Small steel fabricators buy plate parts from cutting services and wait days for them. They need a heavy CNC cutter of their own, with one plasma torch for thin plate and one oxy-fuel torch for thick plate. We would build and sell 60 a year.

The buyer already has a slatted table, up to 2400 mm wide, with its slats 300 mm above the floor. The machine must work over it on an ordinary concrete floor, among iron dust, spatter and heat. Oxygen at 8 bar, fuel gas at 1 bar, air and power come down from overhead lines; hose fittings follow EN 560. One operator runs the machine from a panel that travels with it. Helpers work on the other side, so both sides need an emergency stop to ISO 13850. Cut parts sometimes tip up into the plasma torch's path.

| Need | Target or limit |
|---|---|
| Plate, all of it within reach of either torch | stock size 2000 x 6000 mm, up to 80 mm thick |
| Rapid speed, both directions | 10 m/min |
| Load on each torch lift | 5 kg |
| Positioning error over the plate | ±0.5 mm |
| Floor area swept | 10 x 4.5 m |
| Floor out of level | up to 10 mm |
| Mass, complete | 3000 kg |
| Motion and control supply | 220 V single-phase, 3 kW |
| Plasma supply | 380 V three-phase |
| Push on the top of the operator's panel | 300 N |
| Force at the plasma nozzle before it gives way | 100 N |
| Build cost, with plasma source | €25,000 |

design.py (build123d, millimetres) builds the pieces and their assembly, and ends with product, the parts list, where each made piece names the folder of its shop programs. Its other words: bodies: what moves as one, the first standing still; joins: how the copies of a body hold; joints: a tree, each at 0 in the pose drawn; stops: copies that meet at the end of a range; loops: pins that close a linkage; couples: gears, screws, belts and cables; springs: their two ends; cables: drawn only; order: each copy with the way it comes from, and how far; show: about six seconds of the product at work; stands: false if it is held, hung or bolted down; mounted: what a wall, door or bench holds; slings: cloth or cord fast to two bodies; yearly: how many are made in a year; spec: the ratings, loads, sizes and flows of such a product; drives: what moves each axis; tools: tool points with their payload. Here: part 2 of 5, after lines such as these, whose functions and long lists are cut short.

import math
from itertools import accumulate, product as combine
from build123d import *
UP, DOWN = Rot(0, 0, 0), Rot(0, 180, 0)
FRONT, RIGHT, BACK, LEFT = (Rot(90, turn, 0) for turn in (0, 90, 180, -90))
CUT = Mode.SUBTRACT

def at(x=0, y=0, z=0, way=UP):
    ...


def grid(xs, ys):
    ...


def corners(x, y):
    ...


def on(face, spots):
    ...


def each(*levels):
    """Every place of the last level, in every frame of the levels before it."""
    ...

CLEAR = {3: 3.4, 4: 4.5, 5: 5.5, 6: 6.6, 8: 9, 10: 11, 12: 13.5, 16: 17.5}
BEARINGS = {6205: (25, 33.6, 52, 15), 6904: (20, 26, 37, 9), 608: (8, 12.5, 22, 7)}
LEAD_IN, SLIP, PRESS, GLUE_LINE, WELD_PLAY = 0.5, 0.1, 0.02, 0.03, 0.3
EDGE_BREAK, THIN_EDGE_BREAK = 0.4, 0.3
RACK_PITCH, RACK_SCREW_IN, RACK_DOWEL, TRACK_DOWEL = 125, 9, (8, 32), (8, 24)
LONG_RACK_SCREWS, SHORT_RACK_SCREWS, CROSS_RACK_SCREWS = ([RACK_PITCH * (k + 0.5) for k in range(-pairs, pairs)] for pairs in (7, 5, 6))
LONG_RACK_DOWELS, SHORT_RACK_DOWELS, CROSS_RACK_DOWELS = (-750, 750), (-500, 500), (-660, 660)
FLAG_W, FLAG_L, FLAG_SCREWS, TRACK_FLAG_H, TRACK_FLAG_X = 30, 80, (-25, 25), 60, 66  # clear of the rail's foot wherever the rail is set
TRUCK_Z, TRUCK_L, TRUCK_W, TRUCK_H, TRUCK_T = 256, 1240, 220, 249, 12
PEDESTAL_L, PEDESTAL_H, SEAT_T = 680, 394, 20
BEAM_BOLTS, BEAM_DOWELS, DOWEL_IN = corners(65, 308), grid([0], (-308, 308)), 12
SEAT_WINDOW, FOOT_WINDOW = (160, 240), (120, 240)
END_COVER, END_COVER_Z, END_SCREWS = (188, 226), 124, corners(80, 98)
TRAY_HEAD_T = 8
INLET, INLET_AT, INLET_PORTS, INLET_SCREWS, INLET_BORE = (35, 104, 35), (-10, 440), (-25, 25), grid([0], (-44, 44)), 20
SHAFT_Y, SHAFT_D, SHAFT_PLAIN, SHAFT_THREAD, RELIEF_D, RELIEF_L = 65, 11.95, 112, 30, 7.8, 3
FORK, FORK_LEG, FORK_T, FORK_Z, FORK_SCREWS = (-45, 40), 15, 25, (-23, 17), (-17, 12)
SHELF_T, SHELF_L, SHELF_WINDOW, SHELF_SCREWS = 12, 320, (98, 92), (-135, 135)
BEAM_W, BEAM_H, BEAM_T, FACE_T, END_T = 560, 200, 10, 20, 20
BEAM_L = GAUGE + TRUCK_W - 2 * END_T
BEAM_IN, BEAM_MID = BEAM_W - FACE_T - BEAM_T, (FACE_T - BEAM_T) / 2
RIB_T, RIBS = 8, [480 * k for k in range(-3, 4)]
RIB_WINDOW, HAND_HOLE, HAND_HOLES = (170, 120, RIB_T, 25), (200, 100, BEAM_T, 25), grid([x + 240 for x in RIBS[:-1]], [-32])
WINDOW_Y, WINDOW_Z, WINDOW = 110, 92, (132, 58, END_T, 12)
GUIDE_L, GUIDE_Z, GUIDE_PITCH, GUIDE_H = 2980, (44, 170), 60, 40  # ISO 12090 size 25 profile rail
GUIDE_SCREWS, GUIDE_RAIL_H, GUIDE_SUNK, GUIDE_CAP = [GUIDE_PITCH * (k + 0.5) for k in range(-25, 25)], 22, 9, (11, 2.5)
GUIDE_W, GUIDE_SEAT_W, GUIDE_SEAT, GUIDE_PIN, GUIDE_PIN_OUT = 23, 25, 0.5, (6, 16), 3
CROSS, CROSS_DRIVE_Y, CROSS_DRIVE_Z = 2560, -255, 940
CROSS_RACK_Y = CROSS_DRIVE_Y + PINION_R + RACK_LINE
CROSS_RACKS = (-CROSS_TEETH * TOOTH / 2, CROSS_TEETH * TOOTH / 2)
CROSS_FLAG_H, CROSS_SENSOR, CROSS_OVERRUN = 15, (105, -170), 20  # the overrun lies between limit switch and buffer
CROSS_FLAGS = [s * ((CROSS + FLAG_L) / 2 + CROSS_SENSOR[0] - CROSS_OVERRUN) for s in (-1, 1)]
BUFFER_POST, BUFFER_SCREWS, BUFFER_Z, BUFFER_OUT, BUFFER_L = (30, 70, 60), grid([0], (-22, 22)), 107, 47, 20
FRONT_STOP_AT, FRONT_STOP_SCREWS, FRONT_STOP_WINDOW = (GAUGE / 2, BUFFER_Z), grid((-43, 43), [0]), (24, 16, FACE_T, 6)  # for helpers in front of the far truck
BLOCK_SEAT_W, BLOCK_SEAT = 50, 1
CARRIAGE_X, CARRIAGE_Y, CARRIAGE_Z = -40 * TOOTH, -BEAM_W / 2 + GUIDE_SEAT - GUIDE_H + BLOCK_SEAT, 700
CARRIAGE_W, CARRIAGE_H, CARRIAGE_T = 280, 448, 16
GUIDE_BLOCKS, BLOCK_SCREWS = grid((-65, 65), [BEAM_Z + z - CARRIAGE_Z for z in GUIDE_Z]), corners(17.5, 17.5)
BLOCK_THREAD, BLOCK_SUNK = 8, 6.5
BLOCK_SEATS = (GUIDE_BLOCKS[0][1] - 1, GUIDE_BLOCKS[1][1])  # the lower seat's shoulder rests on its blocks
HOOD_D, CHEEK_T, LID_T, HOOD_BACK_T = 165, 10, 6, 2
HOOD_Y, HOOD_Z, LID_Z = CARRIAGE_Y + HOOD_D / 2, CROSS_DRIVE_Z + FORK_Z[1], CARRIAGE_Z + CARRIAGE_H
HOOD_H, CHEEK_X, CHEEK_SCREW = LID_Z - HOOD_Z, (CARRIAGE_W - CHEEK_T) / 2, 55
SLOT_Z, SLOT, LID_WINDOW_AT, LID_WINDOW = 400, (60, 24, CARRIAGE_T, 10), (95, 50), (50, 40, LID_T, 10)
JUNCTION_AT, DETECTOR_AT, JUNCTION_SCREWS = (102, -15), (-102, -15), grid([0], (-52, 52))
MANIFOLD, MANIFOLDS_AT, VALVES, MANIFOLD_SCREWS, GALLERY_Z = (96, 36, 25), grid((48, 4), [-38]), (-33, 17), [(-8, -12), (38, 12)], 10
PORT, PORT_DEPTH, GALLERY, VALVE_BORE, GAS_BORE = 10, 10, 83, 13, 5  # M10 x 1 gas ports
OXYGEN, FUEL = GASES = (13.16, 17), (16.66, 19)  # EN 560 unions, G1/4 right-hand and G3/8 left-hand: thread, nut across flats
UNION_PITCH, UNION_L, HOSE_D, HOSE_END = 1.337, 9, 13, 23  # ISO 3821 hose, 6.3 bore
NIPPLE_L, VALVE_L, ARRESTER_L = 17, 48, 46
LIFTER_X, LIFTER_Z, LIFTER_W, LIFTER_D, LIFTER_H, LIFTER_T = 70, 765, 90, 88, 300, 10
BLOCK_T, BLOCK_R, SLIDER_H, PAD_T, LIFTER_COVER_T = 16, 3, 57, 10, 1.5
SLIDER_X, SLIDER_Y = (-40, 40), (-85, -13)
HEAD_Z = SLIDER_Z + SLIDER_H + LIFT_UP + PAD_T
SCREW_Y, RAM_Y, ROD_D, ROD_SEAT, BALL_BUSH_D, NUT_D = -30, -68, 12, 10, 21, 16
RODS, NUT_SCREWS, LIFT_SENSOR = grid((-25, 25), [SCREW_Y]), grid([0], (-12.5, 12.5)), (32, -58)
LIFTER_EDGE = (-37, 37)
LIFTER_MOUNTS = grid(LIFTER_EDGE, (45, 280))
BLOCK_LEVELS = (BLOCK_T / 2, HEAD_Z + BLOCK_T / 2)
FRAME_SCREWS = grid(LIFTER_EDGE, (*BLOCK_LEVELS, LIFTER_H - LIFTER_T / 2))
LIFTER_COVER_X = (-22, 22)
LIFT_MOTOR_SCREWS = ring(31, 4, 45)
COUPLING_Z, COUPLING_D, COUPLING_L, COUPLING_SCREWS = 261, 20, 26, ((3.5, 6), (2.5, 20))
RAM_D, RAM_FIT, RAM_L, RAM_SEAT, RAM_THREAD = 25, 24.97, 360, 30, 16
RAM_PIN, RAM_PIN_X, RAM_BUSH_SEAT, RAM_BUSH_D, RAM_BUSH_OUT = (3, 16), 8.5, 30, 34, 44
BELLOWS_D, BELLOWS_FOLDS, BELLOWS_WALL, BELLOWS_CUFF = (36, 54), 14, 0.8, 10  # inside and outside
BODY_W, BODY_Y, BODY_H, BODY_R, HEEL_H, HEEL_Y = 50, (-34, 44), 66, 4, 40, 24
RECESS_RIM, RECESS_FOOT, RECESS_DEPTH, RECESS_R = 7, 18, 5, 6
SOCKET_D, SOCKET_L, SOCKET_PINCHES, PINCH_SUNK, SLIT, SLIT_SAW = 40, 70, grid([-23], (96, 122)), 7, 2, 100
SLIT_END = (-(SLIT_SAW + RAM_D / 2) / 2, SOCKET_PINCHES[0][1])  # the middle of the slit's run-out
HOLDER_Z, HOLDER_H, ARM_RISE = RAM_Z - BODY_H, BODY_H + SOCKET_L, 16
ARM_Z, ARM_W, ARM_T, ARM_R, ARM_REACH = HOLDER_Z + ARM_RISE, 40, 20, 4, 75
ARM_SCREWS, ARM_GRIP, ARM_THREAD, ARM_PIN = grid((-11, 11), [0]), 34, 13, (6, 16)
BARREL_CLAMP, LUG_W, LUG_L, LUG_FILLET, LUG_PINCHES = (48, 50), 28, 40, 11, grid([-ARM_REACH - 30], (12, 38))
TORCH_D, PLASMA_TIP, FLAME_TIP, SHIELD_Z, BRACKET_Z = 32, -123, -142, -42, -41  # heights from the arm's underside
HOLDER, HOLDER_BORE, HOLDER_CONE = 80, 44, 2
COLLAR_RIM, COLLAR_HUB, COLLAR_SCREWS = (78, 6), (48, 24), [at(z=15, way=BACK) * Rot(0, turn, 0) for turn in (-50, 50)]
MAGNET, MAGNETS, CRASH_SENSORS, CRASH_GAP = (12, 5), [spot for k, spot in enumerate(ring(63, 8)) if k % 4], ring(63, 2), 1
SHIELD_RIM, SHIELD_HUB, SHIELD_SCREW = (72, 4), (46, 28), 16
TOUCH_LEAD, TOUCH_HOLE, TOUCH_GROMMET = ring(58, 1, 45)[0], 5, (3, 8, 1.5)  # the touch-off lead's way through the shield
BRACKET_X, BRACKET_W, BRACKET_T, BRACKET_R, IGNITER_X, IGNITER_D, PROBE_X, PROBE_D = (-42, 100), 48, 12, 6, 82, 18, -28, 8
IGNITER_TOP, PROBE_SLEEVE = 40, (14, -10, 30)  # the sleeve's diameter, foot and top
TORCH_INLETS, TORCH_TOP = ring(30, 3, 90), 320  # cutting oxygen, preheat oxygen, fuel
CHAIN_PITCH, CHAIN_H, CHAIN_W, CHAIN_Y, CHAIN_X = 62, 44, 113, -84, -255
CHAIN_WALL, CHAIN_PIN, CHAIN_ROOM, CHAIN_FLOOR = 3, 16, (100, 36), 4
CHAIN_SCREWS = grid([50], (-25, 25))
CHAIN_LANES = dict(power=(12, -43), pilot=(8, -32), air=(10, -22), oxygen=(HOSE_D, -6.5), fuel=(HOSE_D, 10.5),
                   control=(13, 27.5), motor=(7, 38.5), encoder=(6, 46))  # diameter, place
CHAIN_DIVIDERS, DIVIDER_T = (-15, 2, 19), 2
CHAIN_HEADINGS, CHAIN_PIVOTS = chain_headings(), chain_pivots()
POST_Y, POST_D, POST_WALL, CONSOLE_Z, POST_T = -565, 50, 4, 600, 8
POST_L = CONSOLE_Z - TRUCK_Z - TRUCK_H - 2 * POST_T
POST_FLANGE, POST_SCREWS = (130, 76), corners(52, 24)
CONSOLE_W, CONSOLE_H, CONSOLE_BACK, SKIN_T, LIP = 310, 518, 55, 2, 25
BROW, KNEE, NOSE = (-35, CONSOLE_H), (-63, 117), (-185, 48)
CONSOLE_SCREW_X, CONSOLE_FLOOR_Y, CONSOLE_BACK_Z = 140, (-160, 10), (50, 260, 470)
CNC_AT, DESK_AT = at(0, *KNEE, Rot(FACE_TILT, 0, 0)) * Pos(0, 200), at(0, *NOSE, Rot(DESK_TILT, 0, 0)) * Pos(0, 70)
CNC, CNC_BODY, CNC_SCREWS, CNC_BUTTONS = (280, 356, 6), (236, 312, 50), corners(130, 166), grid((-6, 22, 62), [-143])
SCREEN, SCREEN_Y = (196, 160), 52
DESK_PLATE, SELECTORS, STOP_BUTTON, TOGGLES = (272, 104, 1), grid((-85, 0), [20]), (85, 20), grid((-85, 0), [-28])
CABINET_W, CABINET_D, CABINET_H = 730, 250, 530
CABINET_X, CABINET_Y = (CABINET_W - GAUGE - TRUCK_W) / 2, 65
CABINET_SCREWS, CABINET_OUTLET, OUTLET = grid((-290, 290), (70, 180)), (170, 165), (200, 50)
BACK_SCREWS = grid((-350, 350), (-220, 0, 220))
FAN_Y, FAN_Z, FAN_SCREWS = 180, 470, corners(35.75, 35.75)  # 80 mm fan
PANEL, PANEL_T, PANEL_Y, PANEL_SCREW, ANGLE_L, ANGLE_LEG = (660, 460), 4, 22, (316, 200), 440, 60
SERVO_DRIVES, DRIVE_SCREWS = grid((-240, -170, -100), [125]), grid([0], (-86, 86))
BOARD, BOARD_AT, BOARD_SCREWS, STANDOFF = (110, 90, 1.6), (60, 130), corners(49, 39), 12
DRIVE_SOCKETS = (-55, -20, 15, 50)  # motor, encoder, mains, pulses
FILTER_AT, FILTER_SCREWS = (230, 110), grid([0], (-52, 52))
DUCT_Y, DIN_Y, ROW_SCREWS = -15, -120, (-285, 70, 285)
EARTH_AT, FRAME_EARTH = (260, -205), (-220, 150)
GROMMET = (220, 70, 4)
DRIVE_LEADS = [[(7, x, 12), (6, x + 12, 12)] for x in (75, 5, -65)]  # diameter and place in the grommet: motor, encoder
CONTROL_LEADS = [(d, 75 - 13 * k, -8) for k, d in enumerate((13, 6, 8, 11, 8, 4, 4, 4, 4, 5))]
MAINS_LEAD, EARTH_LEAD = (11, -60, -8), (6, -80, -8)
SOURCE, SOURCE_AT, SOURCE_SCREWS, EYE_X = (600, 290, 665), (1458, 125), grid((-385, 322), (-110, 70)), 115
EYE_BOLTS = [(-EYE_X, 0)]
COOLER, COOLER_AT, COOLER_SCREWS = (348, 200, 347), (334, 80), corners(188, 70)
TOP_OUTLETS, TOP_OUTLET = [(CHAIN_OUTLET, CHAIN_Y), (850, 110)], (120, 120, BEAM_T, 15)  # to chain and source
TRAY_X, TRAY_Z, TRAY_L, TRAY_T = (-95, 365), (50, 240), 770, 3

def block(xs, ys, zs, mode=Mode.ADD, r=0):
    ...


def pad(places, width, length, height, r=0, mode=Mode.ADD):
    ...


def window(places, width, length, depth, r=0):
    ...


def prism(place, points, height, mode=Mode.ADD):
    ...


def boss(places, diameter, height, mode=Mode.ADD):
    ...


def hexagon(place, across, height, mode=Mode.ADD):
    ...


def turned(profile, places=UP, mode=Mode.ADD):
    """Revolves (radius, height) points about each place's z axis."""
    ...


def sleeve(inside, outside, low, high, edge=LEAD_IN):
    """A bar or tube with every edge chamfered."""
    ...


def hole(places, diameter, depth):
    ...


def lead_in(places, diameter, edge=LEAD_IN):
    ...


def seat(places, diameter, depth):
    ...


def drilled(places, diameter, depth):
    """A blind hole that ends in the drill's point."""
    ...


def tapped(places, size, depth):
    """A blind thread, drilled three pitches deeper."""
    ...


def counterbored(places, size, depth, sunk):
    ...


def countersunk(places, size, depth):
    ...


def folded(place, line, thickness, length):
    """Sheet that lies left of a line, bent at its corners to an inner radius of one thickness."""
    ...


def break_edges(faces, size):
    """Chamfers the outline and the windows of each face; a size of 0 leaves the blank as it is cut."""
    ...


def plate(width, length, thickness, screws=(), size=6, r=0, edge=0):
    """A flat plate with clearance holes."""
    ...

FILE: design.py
def make_beam_top():
    top = at(z=BEAM_T)
    cabinet = top * Pos(CABINET_X, CABINET_Y)
    with BuildPart() as part:
        pad(at(y=BEAM_MID), BEAM_L, BEAM_IN, BEAM_T)
        window(cabinet * Pos(*CABINET_OUTLET), *OUTLET, BEAM_T, 15)  # cable ways
        window(on(top, TOP_OUTLETS), *TOP_OUTLET)
        hole(on(cabinet, CABINET_SCREWS) + on(top * Pos(*SOURCE_AT), SOURCE_SCREWS), 8, BEAM_T)
        hole(on(top * Pos(*COOLER_AT), COOLER_SCREWS) + on(cabinet, [FRAME_EARTH]), 6, BEAM_T)
        hole(on(top * Pos(CHAIN_X, CHAIN_Y), CHAIN_SCREWS), 5, BEAM_T)
        hole(on(top, [(x + s, CROSS_RACK_Y - RACK_SCREW_IN) for x, s in grid(CROSS_RACKS, CROSS_RACK_SCREWS)]), 6, BEAM_T)
        seat(on(top, [(x + s, CROSS_RACK_Y - RACK_SCREW_IN) for x, s in grid(CROSS_RACKS, CROSS_RACK_DOWELS)]), RACK_DOWEL[0] - PRESS, BEAM_T)
        hole(on(top, [(x + s, CROSS_SENSOR[1]) for x, s in grid(CROSS_FLAGS, FLAG_SCREWS)]), 6, BEAM_T)
    return part.part


def make_beam_rib():
    with BuildPart() as part:
        with BuildSketch() as outline:
            with Locations((BEAM_MID, 0)):
                Rectangle(BEAM_IN, BEAM_H - 2 * BEAM_T)
            chamfer(outline.vertices(), 15)
            with Locations((-WINDOW_Y, 0), (WINDOW_Y, 0)):
                RectangleRounded(*RIB_WINDOW[:2], RIB_WINDOW[3], mode=CUT)
        extrude(amount=RIB_T)
    return part.part


def make_beam_end(edge=EDGE_BREAK):
    with BuildPart() as part:
        pad(at(y=BEAM_H / 2), BEAM_W, BEAM_H, END_T)
        window(on(DOWN, grid((-WINDOW_Y, WINDOW_Y), [WINDOW_Z])), *WINDOW)
        break_edges(part.faces().group_by(Axis.Z)[-1], edge)
    return part.part


def make_beam_foot(edge=EDGE_BREAK):
    with BuildPart() as part:
        pad(UP, TRUCK_W, PEDESTAL_L, SEAT_T)
        window(DOWN, *FOOT_WINDOW, SEAT_T, 20)
        break_edges(part.faces().group_by(Axis.Z)[-1], edge)
        hole(on(DOWN, BEAM_BOLTS), CLEAR[16], SEAT_T)
        seat(on(at(z=SEAT_T), BEAM_DOWELS), 12, SEAT_T)
    return part.part


def make_cross_flag():
    with BuildPart() as part:
        pad(UP, FLAG_L, FLAG_W, CROSS_FLAG_H)
        countersunk(on(at(z=CROSS_FLAG_H), grid(FLAG_SCREWS, [0])), 6, CROSS_FLAG_H)
    return part.part


def make_buffer_post():
    with BuildPart() as part:
        pad(UP, *BUFFER_POST)
        hole(on(DOWN, BUFFER_SCREWS), CLEAR[8], BUFFER_POST[2])
        hole(at(BUFFER_POST[0] / 2, 0, BUFFER_OUT, RIGHT), 6, BUFFER_POST[0])
    return part.part


def make_cross_buffer():
    with BuildPart() as part:
        sleeve(0, 25, 0, BUFFER_L, 2)
        boss(DOWN, 6, 15)
    return part.part


def make_stop_box():
    with BuildPart() as part:
        pad(UP, 72, 72, 50, 5)
        pad(UP, 100, 20, 3, 3)
        hole(on(DOWN, FRONT_STOP_SCREWS), CLEAR[4], 3)
    return part.part


def make_stop_head():
    with BuildPart() as part:
        turned([(0, 0), (12, 0), (12, 15), (20, 15), (20, 24), (0, 28)])
    return part.part


def guide_section(play):
    side = GUIDE_W / 2 + play
    half = [(side, 0), (side, 8), (side - 3, 11), (side - 3, 14), (side, 17), (side, GUIDE_RAIL_H + play)]
    return half + [(-x, y) for x, y in half[::-1]]


def make_guide_rail():
    with BuildPart() as part:
        prism(at(-GUIDE_L / 2, way=RIGHT), guide_section(0), GUIDE_L)
        counterbored(on(at(z=GUIDE_RAIL_H), grid(GUIDE_SCREWS, [0])), 6, GUIDE_RAIL_H, GUIDE_SUNK)
    return part.part


def make_guide_block():
    with BuildPart() as part:
        block((-29, 29), (-24, 24), (5.5, GUIDE_H))
        block((-42, 42), (-23, 23), (6, GUIDE_H - 2))  # end caps with wipers
        prism(at(-42, way=RIGHT), guide_section(0.03), 84, CUT)
        hole(on(at(z=GUIDE_H), BLOCK_SCREWS), 6, BLOCK_THREAD)
    return part.part


# Carriage
def make_carriage_plate(edge=EDGE_BREAK):
    half = [(CARRIAGE_W / 2 - 30, 0), (CARRIAGE_W / 2, 60), (CARRIAGE_W / 2, CARRIAGE_H)]
    face = at(z=CARRIAGE_T)
    with BuildPart() as part:
        prism(UP, half + [(-x, y) for x, y in half[::-1]], CARRIAGE_T)
        window(face * Pos(0, SLOT_Z), *SLOT)  # for the lifters' cables
        break_edges(part.faces().filter_by(Plane.XY), edge)
        window(on(DOWN, grid([0], BLOCK_SEATS)), CARRIAGE_W, BLOCK_SEAT_W, BLOCK_SEAT)  # milled after welding
        counterbored(each(on(face, GUIDE_BLOCKS), on(UP, BLOCK_SCREWS)), 6, CARRIAGE_T, BLOCK_SUNK)
        hole(each(on(face, grid((-LIFTER_X, LIFTER_X), [LIFTER_Z - CARRIAGE_Z])), on(UP, LIFTER_MOUNTS)), 5, CARRIAGE_T)
    return part.part


def make_carriage_shelf():
    drive = at(0, CROSS_DRIVE_Y - HOOD_Y, SHELF_T, Rot(0, 0, 90))
    with BuildPart() as part:
        pad(UP, CARRIAGE_W - 2 * CHEEK_T, HOOD_D, SHELF_T)
        window(drive, *SHELF_WINDOW, SHELF_T, 8)
        hole(on(drive, grid(FORK_SCREWS, (-SHAFT_Y, SHAFT_Y))), CLEAR[8], SHELF_T)
        hole(on(DOWN, grid((-CROSS_SENSOR[0], CROSS_SENSOR[0]), [CROSS_SENSOR[1] - HOOD_Y])), 12, SHELF_T)
        hole(each(on(at(z=SHELF_T), [JUNCTION_AT, DETECTOR_AT]), on(UP, JUNCTION_SCREWS)), 4, SHELF_T)
    return part.part


def make_carriage_cheek():
    with BuildPart() as part:
        Box(CHEEK_T, HOOD_D, HOOD_H)
        tapped(each([at(z=HOOD_H / 2), at(y=HOOD_D / 2, way=BACK)], [at(y=-CHEEK_SCREW), at(y=CHEEK_SCREW)]), 5, 12)
    return part.part


def make_carriage_lid(edge=EDGE_BREAK):
    chain = at(CHAIN_PIVOTS[-1].X - CARRIAGE_X, CHAIN_Y - HOOD_Y, LID_T)
    with BuildPart() as part:
        block((-CARRIAGE_W / 2, CARRIAGE_W / 2), (-HOOD_D / 2 - CARRIAGE_T, HOOD_D / 2), (0, LID_T), r=3)
        block((10, 60), (0, CHAIN_Y - HOOD_Y + CHAIN_W / 2), (0, LID_T), r=3)  # tows the chain
        window(at(*LID_WINDOW_AT, LID_T), *LID_WINDOW)  # cable way
        break_edges(part.faces().group_by(Axis.Z)[-1], edge)
        hole(on(DOWN, corners(CHEEK_X, CHEEK_SCREW)), CLEAR[5], LID_T)
        hole(each(on(at(z=LID_T), MANIFOLDS_AT), on(Rot(0, 0, 90), MANIFOLD_SCREWS)), 5, LID_T)
        hole(on(chain, CHAIN_SCREWS), 5, LID_T)
    return part.part


def make_carriage_back():
    return plate(CARRIAGE_W + 4, HOOD_H - 2, HOOD_BACK_T, corners(CHEEK_X, CHEEK_SCREW), 5, 3)


def make_manifold():
    length, _, height = MANIFOLD
    inlet, outlets = at(length / 2, 0, GALLERY_Z, RIGHT), on(at(z=height), grid(VALVES, [0]))
    with BuildPart() as part:
        pad(UP, *MANIFOLD)
        drilled(inlet, PORT - 1, GALLERY)
        drilled(outlets, PORT - 1, VALVE_BORE)
        hole([inlet, *outlets], PORT, PORT_DEPTH)
        hole(on(at(z=height), MANIFOLD_SCREWS), CLEAR[5], height)
    return part.part


def inlet_ports():
    """The site's hoses come from above; the shut-off valves lie on the outer side."""
    return [at(0, y, INLET[2]) for y in INLET_PORTS], [at(-INLET[0] / 2, y, INLET[2] / 2, LEFT) for y in INLET_PORTS]


def make_gas_inlet():
    with BuildPart() as part:
        pad(UP, *INLET)
        for ports in inlet_ports():
            drilled(ports, PORT - 1, INLET_BORE)
            hole(ports, PORT, PORT_DEPTH)
        hole(on(DOWN, INLET_SCREWS), CLEAR[5], INLET[2])
    return part.part


def nipple(gas):
    thread, across = gas
    with BuildPart() as part:
        turned([(0, -8), (PORT / 2, -8), (PORT / 2, 0), (thread / 2, 0), (thread / 2, NIPPLE_L), (0, NIPPLE_L)])
        hexagon(UP, across, 6)
        Hole(GAS_BORE / 2)
    return part.part


def hose_end(gas):
    """Union nut, tail, and the ferrule that is crimped over the hose; a notch marks the left-hand nut."""
    thread, across = gas
    with BuildPart() as part:
        hexagon(at(z=-UNION_L), across, UNION_L + 5)
        boss(UP, HOSE_D + 2, HOSE_END)
        hole(UP, thread, UNION_L)
        Hole(GAS_BORE / 2)
        if gas == FUEL:
            turned([(across / 2 + 0.2, -2), (across / 2 + 2, -3), (across / 2 + 2, -1)], mode=CUT)
    return part.part


def gas_valve(gas):
    r = gas[0] / 2
    with BuildPart() as part:
        turned([(0, -8), (PORT / 2, -8), (PORT / 2, 0), (11, 0), (11, 38), (r, 38), (r, VALVE_L), (0, VALVE_L)])
        hexagon(Rot(0, 0, 30), 24, 10)
        pad(at(0, 8, 24, BACK), 22, 26, 26, 3)  # coil and plug
        Hole(GAS_BORE / 2)
    return part.part


def make_junction_box():
    with BuildPart() as part:
        pad(UP, 44, 90, 60, 4)
        pad(UP, 20, 116, 3, 3)
        hole(on(DOWN, JUNCTION_SCREWS), CLEAR[4], 3)
    return part.part


def sensor(diameter, length):
    with BuildPart() as part:
        boss(UP, diameter, length)
        boss(at(z=length), diameter - 3, 6)
    return part.part


def make_limit_switch():
    return sensor(12, 80)


def make_lift_switch():
    return sensor(8, 30)


def chain_cheeks(x, toward, pins):
    """A pair of side plates round the pivot at x: the inner pair has the pins, the outer pair their eyes."""
    inset = CHAIN_W / 2 - (2 * CHAIN_WALL + 0.2 if pins else CHAIN_WALL)
    sides = [at(x, -inset, 0, FRONT), at(x, inset, 0, BACK)]
    boss(sides, CHAIN_H - 1, CHAIN_WALL)
    pad(each(at(toward * 13), sides), 26, CHAIN_H - 14, CHAIN_WALL)
    if pins:
        boss(sides, CHAIN_PIN, 2 * CHAIN_WALL + 0.7)
    else:
        boss(sides, CHAIN_PIN + 0.2, CHAIN_WALL, CUT)


def make_chain_link():
    middle = CHAIN_PITCH / 2
    with BuildPart() as part:
        block((middle - 8, middle + 8), (-CHAIN_W / 2, CHAIN_W / 2), (-CHAIN_H / 2, CHAIN_H / 2))
        window(at(CHAIN_PITCH, way=RIGHT), *CHAIN_ROOM, CHAIN_PITCH)
        pad(on(at(middle, 0, -CHAIN_H / 2), grid([0], CHAIN_DIVIDERS)), 16, DIVIDER_T, CHAIN_H)
        chain_cheeks(0, 1, False)
        chain_cheeks(CHAIN_PITCH, -1, True)
    return part.part


def chain_bracket(pins):
    with BuildPart() as part:
        prism(at(0, CHAIN_W / 2, -CHAIN_H / 2, FRONT), [(23, 0), (70, 0), (70, 2 * CHAIN_FLOOR), (36, CHAIN_H), (23, CHAIN_H)], CHAIN_W)
        block((23, 70), (-CHAIN_ROOM[0] / 2, CHAIN_ROOM[0] / 2), (CHAIN_FLOOR - CHAIN_H / 2, CHAIN_H / 2), CUT)
        chain_cheeks(0, 1, pins)
        countersunk(on(at(z=CHAIN_FLOOR - CHAIN_H / 2), CHAIN_SCREWS), 5, CHAIN_FLOOR)
    return part.part


def make_fixed_chain_end():
    return chain_bracket(True)


def make_moving_chain_end():
    return chain_bracket(False)


def make_cable_clamp():
    with BuildPart() as part:
        pad(RIGHT, *CHAIN_ROOM, 10)
        for diameter, y in CHAIN_LANES.values():
            hole(at(y=y, way=LEFT), diameter, 10)
    return part.part


# Lifters
def make_lifter_plate():
    with BuildPart() as part:
        block((-LIFTER_W / 2, LIFTER_W / 2), (0, LIFTER_H + 3), (0, LIFTER_T))
        countersunk(on(at(z=LIFTER_T), LIFTER_MOUNTS), 5, LIFTER_T)
        countersunk(on(DOWN, FRAME_SCREWS), 5, LIFTER_T)
    return part.part


def make_lifter_block():  # at the foot, and turned over at the head
    _, _, outside, width = BEARINGS[608]
    with BuildPart() as part:
        block((-LIFTER_W / 2, LIFTER_W / 2), (-LIFTER_D, -LIFTER_T), (-BLOCK_T, 0), r=BLOCK_R)
        seat(at(y=SCREW_Y), outside + GLUE_LINE, width)  # 608, set with retaining compound
        hole(at(y=SCREW_Y), 17, BLOCK_T)
        seat(on(UP, RODS), ROD_D + GLUE_LINE, ROD_SEAT)
        seat(at(y=RAM_Y), RAM_BUSH_SEAT, BLOCK_T)
        hole(at(*LIFT_SENSOR), 8, BLOCK_T)  # M8 x 1
        tapped(on(at(0, -LIFTER_T, -BLOCK_T / 2, BACK), grid(LIFTER_EDGE, [0])), 5, 12)
        tapped(on(at(0, -LIFTER_D, -BLOCK_T / 2, FRONT), grid(LIFTER_COVER_X, [0])), 4, 10)
    return part.part


def make_motor_plate():
    with BuildPart() as part:
        block((-LIFTER_W / 2, LIFTER_W / 2), (-LIFTER_D, -LIFTER_T), (-LIFTER_T, 0), r=BLOCK_R)
        seat(at(y=SCREW_Y), 12, LIFTER_T)
        hole(on(at(y=SCREW_Y), LIFT_MOTOR_SCREWS), CLEAR[3], LIFTER_T)
        hole(at(-LIFT_SENSOR[0], LIFT_SENSOR[1]), 9, LIFTER_T)  # for the upper switch's cable
        tapped(on(at(0, -LIFTER_T, -LIFTER_T / 2, BACK), grid(LIFTER_EDGE, [0])), 5, 12)
    return part.part


def make_slider():
    top = at(z=SLIDER_H)
    with BuildPart() as part:
        block(SLIDER_X, SLIDER_Y, (0, SLIDER_H))
        seat(on(top, RODS), BALL_BUSH_D + GLUE_LINE, SLIDER_H)  # LM12LUU, set with retaining compound
        seat(top * Pos(0, SCREW_Y), NUT_D, SLIDER_H)
        tapped(on(top * Pos(0, SCREW_Y), NUT_SCREWS), 4, 10)
        seat(at(y=RAM_Y, way=DOWN), RAM_D, RAM_SEAT)
        hole(top * Pos(0, RAM_Y), CLEAR[8], SLIDER_H)
        hole(top * Pos(RAM_PIN_X, RAM_Y), RAM_PIN[0] + PRESS, SLIDER_H)
    return part.part


def make_ram():
    with BuildPart() as part:
        sleeve(0, RAM_FIT, 0, RAM_L, 1)
        tapped(at(z=RAM_L), 8, RAM_THREAD)
        drilled(at(RAM_PIN_X, 0, RAM_L), RAM_PIN[0], RAM_PIN[1] / 2 + 1)
    return part.part


def make_ram_bush():  # slid up the ram and set in the lower block with retaining compound, so that it lies in line
    body, spigot = RAM_BUSH_D / 2, (RAM_BUSH_SEAT - SLIP) / 2
    with BuildPart() as part:
        sleeve(0, 2 * spigot, -1, BLOCK_T)
        turned([(0, 0), (body, 0), (body, LEAD_IN - RAM_BUSH_OUT), (body - LEAD_IN, -RAM_BUSH_OUT), (0, -RAM_BUSH_OUT)])
        seat([at(z=BLOCK_T), at(z=-RAM_BUSH_OUT, way=DOWN)], RAM_D, RAM_BUSH_OUT)
    return part.part


def make_coupling():
    with BuildPart() as part:
        sleeve(0, COUPLING_D, 0, COUPLING_L)
        seat(at(z=COUPLING_L), 6, COUPLING_L)
        drilled(DOWN, 8, COUPLING_L / 2)
        lead_in(DOWN, 8)
        hole([at(0, -COUPLING_D / 2, z, FRONT) for _, z in COUPLING_SCREWS], 4, COUPLING_D / 2)
    return part.part


def make_lift_pad():
    with BuildPart() as part:
        boss(UP, 26, PAD_T)
        Hole(ROD_D / 2 - 0.2)
    return part.part


def make_lifter_cover(edge=THIN_EDGE_BREAK):
    side, front = LIFTER_W / 2 + LIFTER_COVER_T + 0.5, -LIFTER_D - LIFTER_COVER_T
    with BuildPart() as part:
        folded(UP, [(-side, -1), (-side, front), (side, front), (side, -1)], LIFTER_COVER_T, LIFTER_H)
        break_edges(part.faces().filter_by(Plane.XY), edge)
        hole(on(at(y=front, way=FRONT), grid(LIFTER_COVER_X, BLOCK_LEVELS)), CLEAR[4], LIFTER_COVER_T)
    return part.part


def make_ram_bellows():
    """Its cuffs lie on the ram's bush, and on the ram just above the holder."""
    foot, (root, crest) = HOLDER_Z + HOLDER_H, (BELLOWS_D[0] / 2, BELLOWS_D[1] / 2 - BELLOWS_WALL)
    step = (foot + 2 * BELLOWS_CUFF) / (2 * BELLOWS_FOLDS)
    folds = [(crest if k % 2 else root, k * step - BELLOWS_CUFF) for k in range(1, 2 * BELLOWS_FOLDS)]
    inside = [(RAM_BUSH_D / 2, 0), (RAM_BUSH_D / 2, -BELLOWS_CUFF), *folds, (RAM_FIT / 2, foot + BELLOWS_CUFF), (RAM_FIT / 2, foot)]
    with BuildPart() as part:
        turned(inside + [(r + BELLOWS_WALL, z) for r, z in inside[::-1]])
    return part.part


def holder_side(top=BODY_H):
    front, back = BODY_Y
    return [(front, 0), (back, 0), (back, HEEL_H), (back + (HEEL_Y - back) * (top - HEEL_H) / (BODY_H - HEEL_H), top), (front, top)]


def recess_outline():
    with BuildSketch() as outline:
        Polygon(*holder_side(), align=None)
        offset(amount=-RECESS_RIM, kind=Kind.INTERSECTION)
        Rectangle(2 * BODY_Y[1], 2 * RECESS_FOOT, mode=CUT)
        fillet(outline.vertices(), RECESS_R)
    return outline.sketch


def socket_outline():
    with BuildSketch() as outline:
        Rectangle(SOCKET_D, -BODY_Y[0], align=(Align.CENTER, Align.MAX))
        fillet(outline.vertices().group_by(Axis.Y)[0], BODY_R)
        Circle(SOCKET_D / 2)
    return outline.sketch


def arm_seat(rise=0):
    """The dowel's place on the face where arm and holder meet, looking toward the holder."""
    return at(0, BODY_Y[0], rise + ARM_T / 2, BACK)


def pinches(width, spots):
    return [at(-width / 2, y, z, LEFT) for y, z in spots]


def make_torch_holder():
    """A split socket for the ram, on a body with a sloping heel and recessed sides."""
    recess, socket, screws = recess_outline(), socket_outline(), pinches(SOCKET_D, SOCKET_PINCHES)
    face, length = arm_seat(ARM_RISE), BODY_Y[1] - BODY_Y[0]
    with BuildPart() as part:
        with BuildSketch(Plane.YZ) as side:
            Polygon(*holder_side(), align=None)
            fillet(side.vertices().group_by(Axis.X)[-1], BODY_R)
        extrude(amount=BODY_W / 2, both=True)
        for x in (-BODY_W / 2, BODY_W / 2 - RECESS_DEPTH):
            extrude(Plane.YZ.offset(x) * recess, RECESS_DEPTH, dir=(1, 0, 0), mode=CUT)
        extrude(at(z=BODY_H) * socket, SOCKET_L)
        seat(at(z=HOLDER_H), RAM_D, SOCKET_L)
        boss(at(-SLIT / 2, *SLIT_END, RIGHT), SLIT_SAW, SLIT, CUT)
        block((-SLIT / 2, SLIT / 2), (BODY_Y[0], 0), (SLIT_END[1], HOLDER_H), CUT)
        counterbored(screws, 6, SOCKET_D / 2, PINCH_SUNK)
        hole(screws, 6, SOCKET_D)
        counterbored(on(face * at(z=length), ARM_SCREWS), 6, length, length - ARM_GRIP)
        drilled(face * DOWN, ARM_PIN[0] - PRESS, ARM_PIN[1] / 2 + 1)
        lead_in(face * DOWN, ARM_PIN[0] - PRESS)
    return part.part


def arm_fixing():
    tapped(on(arm_seat(), ARM_SCREWS), 6, ARM_THREAD)
    drilled(arm_seat(), ARM_PIN[0] + PRESS, ARM_PIN[1] / 2 + 1)
    lead_in(arm_seat(), ARM_PIN[0] + PRESS)


def clamp_outline():
    with BuildSketch() as outline:
        with Locations((0, -ARM_REACH)):
            Circle(BARREL_CLAMP[0] / 2)
            Rectangle(ARM_W, ARM_REACH + BODY_Y[0], align=(Align.CENTER, Align.MIN))
            Rectangle(LUG_W, LUG_L, align=(Align.CENTER, Align.MAX))
        _, roots, *_, neck, _ = outline.vertices().group_by(Axis.Y)
        fillet([*roots, *neck], LUG_FILLET)
        fillet(outline.vertices().group_by(Axis.Y)[0], ARM_R)
    return outline.sketch


def make_torch_arm():
    """A split sleeve round the flame torch's barrel."""
    height, outline, screws = BARREL_CLAMP[1], clamp_outline(), pinches(LUG_W, LUG_PINCHES)
    with BuildPart() as part:
        extrude(outline, height)
        seat(at(0, -ARM_REACH, height), TORCH_D, height)
        block((-SLIT / 2, SLIT / 2), (-ARM_REACH - LUG_L, -ARM_REACH), (0, height), CUT)
        hole(screws, CLEAR[6], LUG_W / 2)
        hole(screws, 6, LUG_W)
        arm_fixing()
    return part.part


def breakaway_outline():
    with BuildSketch() as outline:
        with Locations((0, -ARM_REACH)):
            Rectangle(HOLDER, ARM_REACH + BODY_Y[0], align=(Align.CENTER, Align.MIN))
            Circle(HOLDER / 2)
        fillet(outline.vertices().group_by(Axis.Y)[-1], (HOLDER - BODY_W) / 2)
    return outline.sketch


def make_breakaway_arm():
    top, outline = at(0, -ARM_REACH, ARM_T), breakaway_outline()
    with BuildPart() as part:
        extrude(outline, ARM_T)
        hole(top, HOLDER_BORE, ARM_T)
        lead_in(top, HOLDER_BORE, HOLDER_CONE)
        hole(on(top, MAGNETS), MAGNET[0] + SLIP, MAGNET[1])
        hole(on(top, CRASH_SENSORS), 8, ARM_T)  # M8 x 1
        arm_fixing()
    return part.part


def make_torch_collar():
    """Its cone finds the arm's middle; it tips any way or lifts off, and so opens a crash switch."""
    cone = (HOLDER_BORE - SLIP) / 2
    with BuildPart() as part:
        boss(UP, *COLLAR_RIM)
        boss(UP, *COLLAR_HUB)
        turned([(0, 0), (cone + HOLDER_CONE, 0), (cone, -HOLDER_CONE), (0, -HOLDER_CONE)])
        seat(at(z=COLLAR_HUB[1]), TORCH_D + SLIP, COLLAR_HUB[1] + HOLDER_CONE)
        boss(COLLAR_SCREWS, 6, COLLAR_HUB[0] / 2, CUT)
    return part.part


def make_spatter_shield():
    with BuildPart() as part:
        boss(UP, *SHIELD_RIM)
        boss(UP, *SHIELD_HUB)
        seat(at(z=SHIELD_HUB[1]), TORCH_D + SLIP, SHIELD_HUB[1])
        hole(at(0, -SHIELD_HUB[0] / 2, SHIELD_SCREW, FRONT), 4, 10)
        hole(at(*TOUCH_LEAD, SHIELD_RIM[1]), TOUCH_HOLE, SHIELD_RIM[1])
    return part.part


def make_shield_grommet():
    (bore, flange, lip), wall = TOUCH_GROMMET, SHIELD_RIM[1]
    with BuildPart() as part:
        boss(UP, TOUCH_HOLE, wall)
        boss([DOWN, at(z=wall)], flange, lip)
        Hole(bore / 2)
    return part.part


def bracket_bores():
    return (0, TORCH_D), (IGNITER_X, IGNITER_D), (PROBE_X, PROBE_SLEEVE[0])


def make_igniter_bracket():
    with BuildPart() as part:
        block(BRACKET_X, (-BRACKET_W / 2, BRACKET_W / 2), (0, BRACKET_T), r=BRACKET_R)
        for x, diameter in bracket_bores():
            seat(at(x, 0, BRACKET_T), diameter + SLIP, BRACKET_T)
            hole(at(x, -BRACKET_W / 2, BRACKET_T / 2, FRONT), 5, BRACKET_W / 2)
    return part.part


def make_probe_sleeve():  # insulates the ring from the machine
    with BuildPart() as part:
        sleeve(PROBE_D + SLIP, *PROBE_SLEEVE)
    return part.part


def make_guide_rod():
    with BuildPart() as part:
        sleeve(0, ROD_D - 0.01, 0, HEAD_Z - BLOCK_T + 2 * ROD_SEAT - 0.1)
    return part.part


def make_ball_bush():
    with BuildPart() as part:
        sleeve(ROD_D, BALL_BUSH_D, 0, SLIDER_H)
    return part.part


def make_lead_screw():
    top = COUPLING_Z + COUPLING_L / 2 - 1
    with BuildPart() as part:
        sleeve(0, 8, BLOCK_T - BEARINGS[608][3], top)
        boss(at(z=BLOCK_T), 12, HEAD_Z - BLOCK_T - 0.3)  # it stands on the lower bearing, and floats in the upper
        block((-4, 4), (-4, -COUPLING_SCREWS[0][0]), (COUPLING_Z, top), CUT)
    return part.part


def make_lead_nut():
    with BuildPart() as part:
        pad(UP, 20, 34, 5, 6)
        boss(DOWN, NUT_D - 0.05, 25)
        Hole(6.03)
        hole(on(DOWN, NUT_SCREWS), CLEAR[4], 5)
    return part.part


def make_lift_motor():
    with BuildPart() as part:
        turned([(3.03, -6), (5.98, -6), (5.98, 0), (19, 0), (19, 24), (18, 24), (18, 64), (16, 66), (0, 66), (0, 15), (3.03, 15)])
        hole(on(DOWN, LIFT_MOTOR_SCREWS), 3, 8)
    return part.part


def make_lift_motor_shaft():
    with BuildPart() as part:
        sleeve(0, 6, -24, 14.95)
        block((-3, 3), (-3, -COUPLING_SCREWS[1][0]), (-24, -10), CUT)
    return part.part


def make_plasma_torch():
    r = TORCH_D / 2
    with BuildPart() as part:
        turned([(0, 30), (r, 30), (r, 350), (12, 365), (12, 380), (0, 380)])
    return part.part


def make_plasma_nozzle():
    with BuildPart() as part:
        turned([(0.9, 0), (4, 0), (9, 8), (14, 14), (15, 30), (0.9, 30)])
    return part.part


def make_flame_torch():
    r = TORCH_D / 2
    with BuildPart() as part:
        turned([(0, 0), (4, 0), (7, 25), (7, 45), (12, 45), (12, 65), (r, 70), (r, 215), (21, 220), (21, 265), (0, 265)])
        hexagon(at(z=45), 26, 16)
        boss(on(at(z=265), TORCH_INLETS), PORT, TORCH_TOP - 265)
        for spot, (thread, _) in zip(TORCH_INLETS, (OXYGEN, OXYGEN, FUEL)):
            boss(at(*spot, TORCH_TOP, DOWN), thread, UNION_L + 1)
        knobs = [at(z=232, way=FRONT), at(z=252, way=LEFT), at(z=252, way=RIGHT)]
        turned([(0, 15), (5, 15), (5, 36), (12, 36), (12, 44), (9, 47), (0, 47)], knobs)
    return part.part


def arrester(gas):
    thread, across = gas
    with BuildPart() as part:
        hexagon(at(z=-UNION_L), across, UNION_L + 5)
        boss(UP, across + 1, ARRESTER_L - UNION_L - 1)
        boss(UP, thread, ARRESTER_L)
        hole(UP, thread, UNION_L)
        Hole(GAS_BORE / 2)
    return part.part


def make_igniter():
    """A pilot burner, aimed just under the cutting nozzle."""
    with BuildPart() as part:
        sleeve(0, IGNITER_D, -30, IGNITER_TOP - UNION_L - 1)
        boss(UP, FUEL[0], IGNITER_TOP)
        pad(at(0, 6, -16, BACK), 24, 24, 30, 3)  # ignition coil
        with BuildLine():
            FilletPolyline((0, 0, -20), (0, 0, -50), (-50, 0, -83), radius=15)
        with BuildSketch(Plane.XY.offset(-20)):
            Circle(4.5)
            Circle(GAS_BORE / 2, mode=CUT)
        sweep()
        hole(at(z=IGNITER_TOP), GAS_BORE - 1, IGNITER_TOP + 31)
        hole(at(0, -5, -36, FRONT), 3, 10)  # the jet draws in its air here
    return part.part


def make_height_probe():
    with BuildPart() as part:
        sleeve(44, 66, -103, -99)
        boss(at(PROBE_X, 0, -100), PROBE_D, 135)
    return part.part


# Console
def make_post_flange():
    with BuildPart() as part:
        pad(UP, *POST_FLANGE, POST_T, 8)
        Hole(POST_D / 2 - POST_WALL)
        hole(on(DOWN, POST_SCREWS), CLEAR[8], POST_T)
    return part.part

def make_console_post():
    with BuildPart() as part:
        boss(UP, POST_D, POST_L)
        Hole(POST_D / 2 - POST_WALL)
    return part.part


def console_floor_screws():
    return grid((-CONSOLE_SCREW_X, CONSOLE_SCREW_X), CONSOLE_FLOOR_Y)


def make_console_floor():
    with BuildPart() as part:
        block((-CONSOLE_W / 2 + 5, CONSOLE_W / 2 - 5), (NOSE[0] + 4, CONSOLE_BACK - 2), (-POST_T, 0), r=5)
        Hole(POST_D / 2 - POST_WALL)
        hole(on(UP, console_floor_screws()), CLEAR[5], POST_T)
        hole(on(UP, POST_SCREWS), 10, POST_T)  # key holes over the flange's screws
    return part.part


def make_left_console_side(edge=EDGE_BREAK):
    outer, bend = -CONSOLE_W / 2, 2 * SKIN_T
    outline = [(CONSOLE_BACK - bend, bend), (CONSOLE_BACK - bend, CONSOLE_H), BROW, KNEE, NOSE, (NOSE[0], bend)]
    with BuildPart() as part:
        prism(at(outer, way=RIGHT), outline, SKIN_T)
        break_edges(part.faces().group_by(Axis.X)[0], edge)
        folded(at(z=LIP + 3), [(outer + LIP, CONSOLE_BACK), (outer, CONSOLE_BACK), (outer, 0)], SKIN_T, CONSOLE_H - 2 * LIP - 6)
        folded(at(y=CONSOLE_BACK - 8, way=FRONT), [(outer, LIP), (outer, 0), (outer + LIP, 0)], SKIN_T, CONSOLE_BACK - NOSE[0] - 16)
        hole([at(-CONSOLE_SCREW_X, CONSOLE_BACK, z, BACK) for z in CONSOLE_BACK_Z], 6.4, SKIN_T)  # M5 clinch nuts
        hole([at(-CONSOLE_SCREW_X, y, 0, DOWN) for y in CONSOLE_FLOOR_Y], 6.4, SKIN_T)
    return part.part


def make_right_console_side(edge=EDGE_BREAK):
    with BuildPart() as part:
        add(make_left_console_side(edge))
        mirror(about=Plane.YZ, mode=Mode.REPLACE)
    return part.part


def switch_holes(face, depth):
    hole(on(face, [*SELECTORS, STOP_BUTTON]), 22.5, depth)  # IEC 60947 22 mm
    hole(on(face, TOGGLES), 6.4, depth)


def make_console_skin(edge=EDGE_BREAK):
    line = [(CONSOLE_BACK, CONSOLE_H - LIP), (CONSOLE_BACK, CONSOLE_H), BROW, KNEE, NOSE, (NOSE[0], 0)]
    with BuildPart() as part:
        folded(at(SKIN_T - CONSOLE_W / 2, way=RIGHT), line, SKIN_T, CONSOLE_W - 2 * SKIN_T)
        break_edges(part.faces().group_by(Axis.Z)[0], edge)
        window(CNC_AT, CNC_BODY[0] + 2, CNC_BODY[1] + 2, SKIN_T, 4)
        hole(on(CNC_AT, CNC_SCREWS), 6.4, SKIN_T)  # M5 clinch nuts
        switch_holes(DESK_AT, SKIN_T)
    return part.part


def console_back_screws():
    return grid((-CONSOLE_SCREW_X, CONSOLE_SCREW_X), [z - CONSOLE_H / 2 for z in CONSOLE_BACK_Z])


def make_console_back(edge=EDGE_BREAK):
    return plate(CONSOLE_W - 4, CONSOLE_H - 4, SKIN_T, console_back_screws(), 5, 3, edge)


def make_desk_plate(edge=THIN_EDGE_BREAK):
    with BuildPart() as part:
        pad(UP, *DESK_PLATE, 2)
        break_edges(part.faces().group_by(Axis.Z)[-1], edge)
        switch_holes(at(z=DESK_PLATE[2]), DESK_PLATE[2])
    return part.part


def make_cnc_unit():
    with BuildPart() as part:
        pad(UP, *CNC, 4)
        pad(DOWN, *CNC_BODY, 4)
        pad(on(at(z=-CNC_BODY[2], way=DOWN), grid((-30, 30), [-110])), 40, 16, 6, 3)  # D-sub sockets
        window(at(0, SCREEN_Y, CNC[2]), SCREEN[0] + 3, SCREEN[1] + 3, 3)
        hole(on(DOWN, CNC_SCREWS), CLEAR[5], CNC[2])
    return part.part


def make_cnc_screen():
    return plate(*SCREEN, 2)


def keys(columns, rows, step):
    with BuildPart() as part:
        pad(UP, step * (columns - 1) + 4, 15.5 * (rows - 1) + 4, 0.5)
        with BuildSketch():
            with GridLocations(step, 15.5, columns, rows):
                RectangleRounded(13.5, 12.5, 2)
        extrude(amount=3)
    return part.part


def make_number_keys():
    return keys(4, 5, 17)


def make_jog_keys():
    return keys(3, 3, 17)


def make_gas_keys():
    return keys(3, 4, 17)


def make_function_keys():
    return keys(8, 1, 24)


def make_cnc_button():
    with BuildPart() as part:
        turned([(0, 0), (9, 0), (9, 3), (7, 5), (0, 5)])
    return part.part


def make_selector():
    with BuildPart() as part:
        turned([(0, -42), (10, -42), (10, -14), (11, -14), (11, 0), (15, 0), (15, 8), (12, 11), (0, 11)])
        pad(at(z=11, way=Rot(0, 0, 35)), 7, 26, 13, 2)
    return part.part


def make_stop_button():
    with BuildPart() as part:
        turned([(0, -42), (10, -42), (10, -14), (11, -14), (11, 0), (15, 0), (15, 10), (10, 10), (10, 17), (20, 17), (20, 25), (14, 30), (0, 31)])
    return part.part


def make_switch_ring():
    with BuildPart() as part:
        boss(UP, 29, 6)
        Hole(11)
    return part.part


def make_toggle():
    with BuildPart() as part:
        pad(DOWN, 13, 8, 14)
        turned([(0, 0), (3, 0), (3, 9), (1.3, 9), (1.8, 22), (0, 23)])
    return part.part


# Cabinet
def make_cabinet_shell():
    side = CABINET_W / 2
    line = [(LIP - side, CABINET_D), (-side, CABINET_D), (-side, 0), (side, 0), (side, CABINET_D), (side - LIP, CABINET_D)]
    fan = at(-side, FAN_Y, FAN_Z, LEFT)
    with BuildPart() as part:
        folded(at(z=SKIN_T), line, SKIN_T, CABINET_H - 2 * SKIN_T)
        hole(fan, 76, SKIN_T)
        hole(on(fan, FAN_SCREWS), CLEAR[4], SKIN_T)
        hole(on(at(0, CABINET_D, CABINET_H / 2, BACK), BACK_SCREWS), 6.4, SKIN_T)  # M5 clinch nuts
    return part.part


def cabinet_end(floor, edge=0):
    lip = CABINET_W - 2 * LIP - 2
    with BuildPart() as part:
        block((-CABINET_W / 2, CABINET_W / 2), (0, CABINET_D - 2 * SKIN_T), (0, SKIN_T), r=2 * SKIN_T)
        break_edges(part.faces().group_by(Axis.Z)[0], edge)
        folded(at(-lip / 2, way=RIGHT), [(CABINET_D / 2, 0), (CABINET_D, 0), (CABINET_D, LIP)], SKIN_T, lip)
        if floor:
            window(at(*CABINET_OUTLET, SKIN_T), *OUTLET, SKIN_T, 15)
            hole(on(DOWN, CABINET_SCREWS), CLEAR[8], SKIN_T)
            hole(at(*FRAME_EARTH, SKIN_T), CLEAR[6], SKIN_T)
    return part.part


def make_cabinet_floor():
    return cabinet_end(True)


def make_cabinet_roof(edge=EDGE_BREAK):
    return cabinet_end(False, edge)


def make_cabinet_back(edge=EDGE_BREAK):
    with BuildPart() as part:
        with BuildSketch():
            RectangleRounded(CABINET_W - 6, CABINET_H - 6, 4)
            with Locations((-200, -150)), GridLocations(70, 14, 3, 8):
                SlotOverall(60, 5, mode=CUT)  # air outlet
        extrude(amount=SKIN_T)
        break_edges(part.faces().group_by(Axis.Z)[-1], edge)
        hole(on(DOWN, BACK_SCREWS), CLEAR[5], SKIN_T)
        hole(at(*EARTH_AT, SKIN_T), 6, SKIN_T)
    return part.part


def make_cable_grommet():  # grips each cable, and keeps the beam's dust out of the cabinet
    with BuildPart() as part:
        pad(UP, *GROMMET, 10)
        for diameter, x, y in [*sum(DRIVE_LEADS, []), *CONTROL_LEADS, MAINS_LEAD, EARTH_LEAD]:
            hole(at(x, y, GROMMET[2]), diameter - 0.5, GROMMET[2])
    return part.part


def make_panel_angle():
    with BuildPart() as part:
        folded(at(y=ANGLE_L / 2, way=FRONT), [(-ANGLE_LEG, -SKIN_T), (0, -SKIN_T), (0, LIP)], SKIN_T, ANGLE_L)
        hole(on(UP, grid([PANEL_SCREW[0] - CABINET_W / 2 + SKIN_T], (-PANEL_SCREW[1], PANEL_SCREW[1]))), 6.4, SKIN_T)  # M5 clinch nuts
    return part.part


def gear_screws():
    """On the mounting panel: servo drives and filter, then duct and top-hat rail."""
    return each(on(UP, SERVO_DRIVES), on(UP, DRIVE_SCREWS)) + on(at(*FILTER_AT), FILTER_SCREWS), on(UP, grid(ROW_SCREWS, (DUCT_Y, DIN_Y)))


def make_mounting_panel():
    with BuildPart() as part:
        pad(DOWN, *PANEL, PANEL_T, 4)
        hole(on(UP, corners(*PANEL_SCREW)), CLEAR[6], PANEL_T)
        hole(sum(gear_screws(), []), 4, PANEL_T)
        hole(on(at(*BOARD_AT), BOARD_SCREWS), 4.2, PANEL_T)  # M3 standoffs
        hole(at(*EARTH_AT), 6, PANEL_T)
    return part.part


def make_relay_board():
    with BuildPart() as part:
        pad(UP, *BOARD)
        hole(on(DOWN, BOARD_SCREWS), 3.2, BOARD[2])
    return part.part


def make_servo_drive():
    with BuildPart() as part:
        pad(UP, 46, 156, 135, 2)
        pad(UP, 46, 184, 3, 2)
        window(on(at(23, 0, 60, RIGHT), grid([0], range(-45, 46, 15))), 156, 7, 10)  # heat sink
        pad(on(at(-5, 0, 135), grid([0], DRIVE_SOCKETS)), 16, 26, 10, 2)
        hole(on(DOWN, DRIVE_SCREWS), CLEAR[4], 3)
    return part.part


def make_mains_filter():
    with BuildPart() as part:
        pad(UP, 52, 86, 42, 4)
        pad(UP, 24, 116, 3, 4)
        hole(on(DOWN, FILTER_SCREWS), CLEAR[4], 3)
    return part.part


def make_wiring_duct():
    with BuildPart() as part:
        pad(UP, 600, 40, 40)
        window(at(z=40), 600, 37, 39)
        window(on(at(z=40), grid(range(-280, 281, 20), [0])), 8, 40, 30)
        hole(on(at(z=1), grid(ROW_SCREWS, [0])), CLEAR[4], 1)
    return part.part


def make_top_hat_rail():  # EN 60715, 35 x 7.5
    half = [(13.5, 0), (13.5, 6.5), (17.5, 6.5), (17.5, 7.5), (12.5, 7.5), (12.5, 1)]
    with BuildPart() as part:
        prism(at(-300, way=RIGHT), half + [(-x, y) for x, y in half[::-1]], 600)
        hole(on(at(z=1), grid(ROW_SCREWS, [0])), CLEAR[4], 1)
    return part.part


def rail_device(width, height, depth, poles):
    """A housing that clips onto the top-hat rail, with a row of terminals above and below its nose."""
    with BuildPart() as part:
        block((-width / 2, width / 2), (-height / 2, height / 2), (3, depth - 15))
        pad(at(z=depth - 15), width, min(45, height - 24), 15)
        window(at(z=7.5), width, 35, 5)
        terminals = grid([width * ((k + 0.5) / poles - 0.5) for k in range(poles)], (6 - height / 2, height / 2 - 6))
        hole(on(at(z=depth - 15), terminals), 4, 4)
    return part.part


def make_breaker():
    return rail_device(36, 82, 76, 2)


def make_contactor():
    return rail_device(45, 78, 90, 4)


def make_safety_relay():
    return rail_device(22.5, 100, 115, 4)


def make_fuse_row():
    return rail_device(48, 60, 62, 8)


def make_power_supply():
    return rail_device(63, 125, 115, 6)


def make_height_controller():
    return rail_device(80, 110, 80, 8)


def make_terminal_row():
    return rail_device(124, 50, 50, 20)


def make_fan():
    with BuildPart() as part:
        pad(UP, 80, 80, 25, 4)
        Hole(38)
        boss(UP, 34, 25)
        pad([Rot(0, 0, a) for a in (0, 60, 120)], 78, 8, 3)
        hole(on(DOWN, FAN_SCREWS), CLEAR[4], 25)
    return part.part


def make_fan_grille():
    with BuildPart() as part:
        pad(UP, 112, 90, 6, 4)
        window(on(DOWN, grid([0], range(-27, 28, 9))), 92, 5, 6)
        hole(on(DOWN, FAN_SCREWS), CLEAR[4], 6)
    return part.part


# Plasma source, cooler and tray
def make_plasma_source():
    length, width, height = SOURCE
    end, crease = length / 2, 495
    with BuildPart() as part:
        prism(at(y=width / 2 - 3, way=FRONT), [(-end, 25), (end - 30, 25), (end - 5, 150), (end - 5, crease), (-end, crease)], width - 6)
        prism(at(y=width / 2, way=FRONT), [(-end, crease), (end, crease), (end + 8, 580), (end, height), (-end, height)], width)
        fillet(part.edges().filter_by(Axis.X).group_by(Axis.Z)[-1], 12)
        for y in {y for _, y in SOURCE_SCREWS}:
            block((-400, 336), (y - 18, y + 18), (0, 5))
            block((-end, end - 40), (y - 18, y + 18), (5, 25))
        for way, side in ((FRONT, -1), (BACK, 1)):
            window(on(at(180, side * (width / 2 - 3), 0, way), grid((-18, 18), range(95, 456, 18))), 28, 9, 6)  # louvres
            prism(at(-end, way=RIGHT), [(side * (width / 2 - y), crease - z) for y, z in ((0, 0), (3, 0), (3, 25))], length - 5)  # bevel under the hood
        turned([(6, 0), (20, 0), (16, 8), (6, 8)], at(EYE_X, 0, height))  # seat for a second eye bolt
        boss(on(at(end - 5, 0, 220, RIGHT), grid((-70, 70), [0])), 36, 20)  # torch and work sockets
        hole(on(at(z=5), SOURCE_SCREWS), CLEAR[8], 5)
        hole(on(at(z=height), EYE_BOLTS), 12, 22)
    return part.part


def make_source_fan_panel():
    length, width, height = SOURCE
    face = at(-length / 2, 0, 0, LEFT)
    fans = on(face * Pos(25, 0, 70), grid([0], (175, 390)))
    with BuildPart() as part:
        pad(face * Pos(0, (height + 25) / 2), width, height - 25, 45, 12)
        pad(face * Pos(25, 300, 45), 190, 500, 25, 30)
        hole(fans, 170, 15)
        pad(each(fans, [at(z=-15, way=Rot(0, 0, a)) for a in (45, 135)]), 174, 8, 13)
        boss(each(fans, at(z=-15)), 50, 14)
        for r in (45, 65):
            turned([(r, -15), (r + 4, -15), (r + 4, -4), (r, -4)], fans)
        pad(face * Pos(-115, 565, 45), 50, 90, 55, 5)  # mains terminals
        pad(face * Pos(30, 600, 45), 90, 36, 18, 3)  # breaker
        pad(face * Pos(-60, 600, 45), 36, 60, 30, 8)  # air regulator
    return part.part


def make_eye_bolt():
    with BuildPart() as part:
        turned([(0, -20), (6, -20), (6, 0), (15, 0), (12, 10), (0, 10)])
        with Locations(at(z=28, way=Rot(90, -45, 0))):
            Torus(21, 5)
    return part.part


def make_water_cooler():
    length, width, height = COOLER
    with BuildPart() as part:
        pad(UP, *COOLER, 8)
        pad(UP, length + 50, width - 30, 3, 5)
        window(on(at(72, -width / 2, 0, FRONT), grid((-45, -15, 15, 45), range(100, 290, 16))), 18, 8, 4)  # vents
        boss(on(at(length / 2, 0, 0, RIGHT), grid([-60], (215, 245))), 14, 15)  # flow and return
        hole(on(DOWN, COOLER_SCREWS), CLEAR[6], 3)
    return part.part


def make_cooler_handle():
    with BuildPart() as part:
        folded(at(y=12, way=FRONT), [(75, 0), (75, 42), (-75, 42), (-75, 0)], 13, 24)
    return part.part


def make_tray_head(edge=EDGE_BREAK):
    with BuildPart() as part:
        block((TRAY_X[0] - 5, TRAY_X[1] + 5), (8, TRUCK_H), (0, TRAY_HEAD_T), r=4)
        break_edges(part.faces().filter_by(Plane.XY), edge)
        hole(on(at(0, END_COVER_Z, TRAY_HEAD_T), END_SCREWS), CLEAR[6], TRAY_HEAD_T)
    return part.part
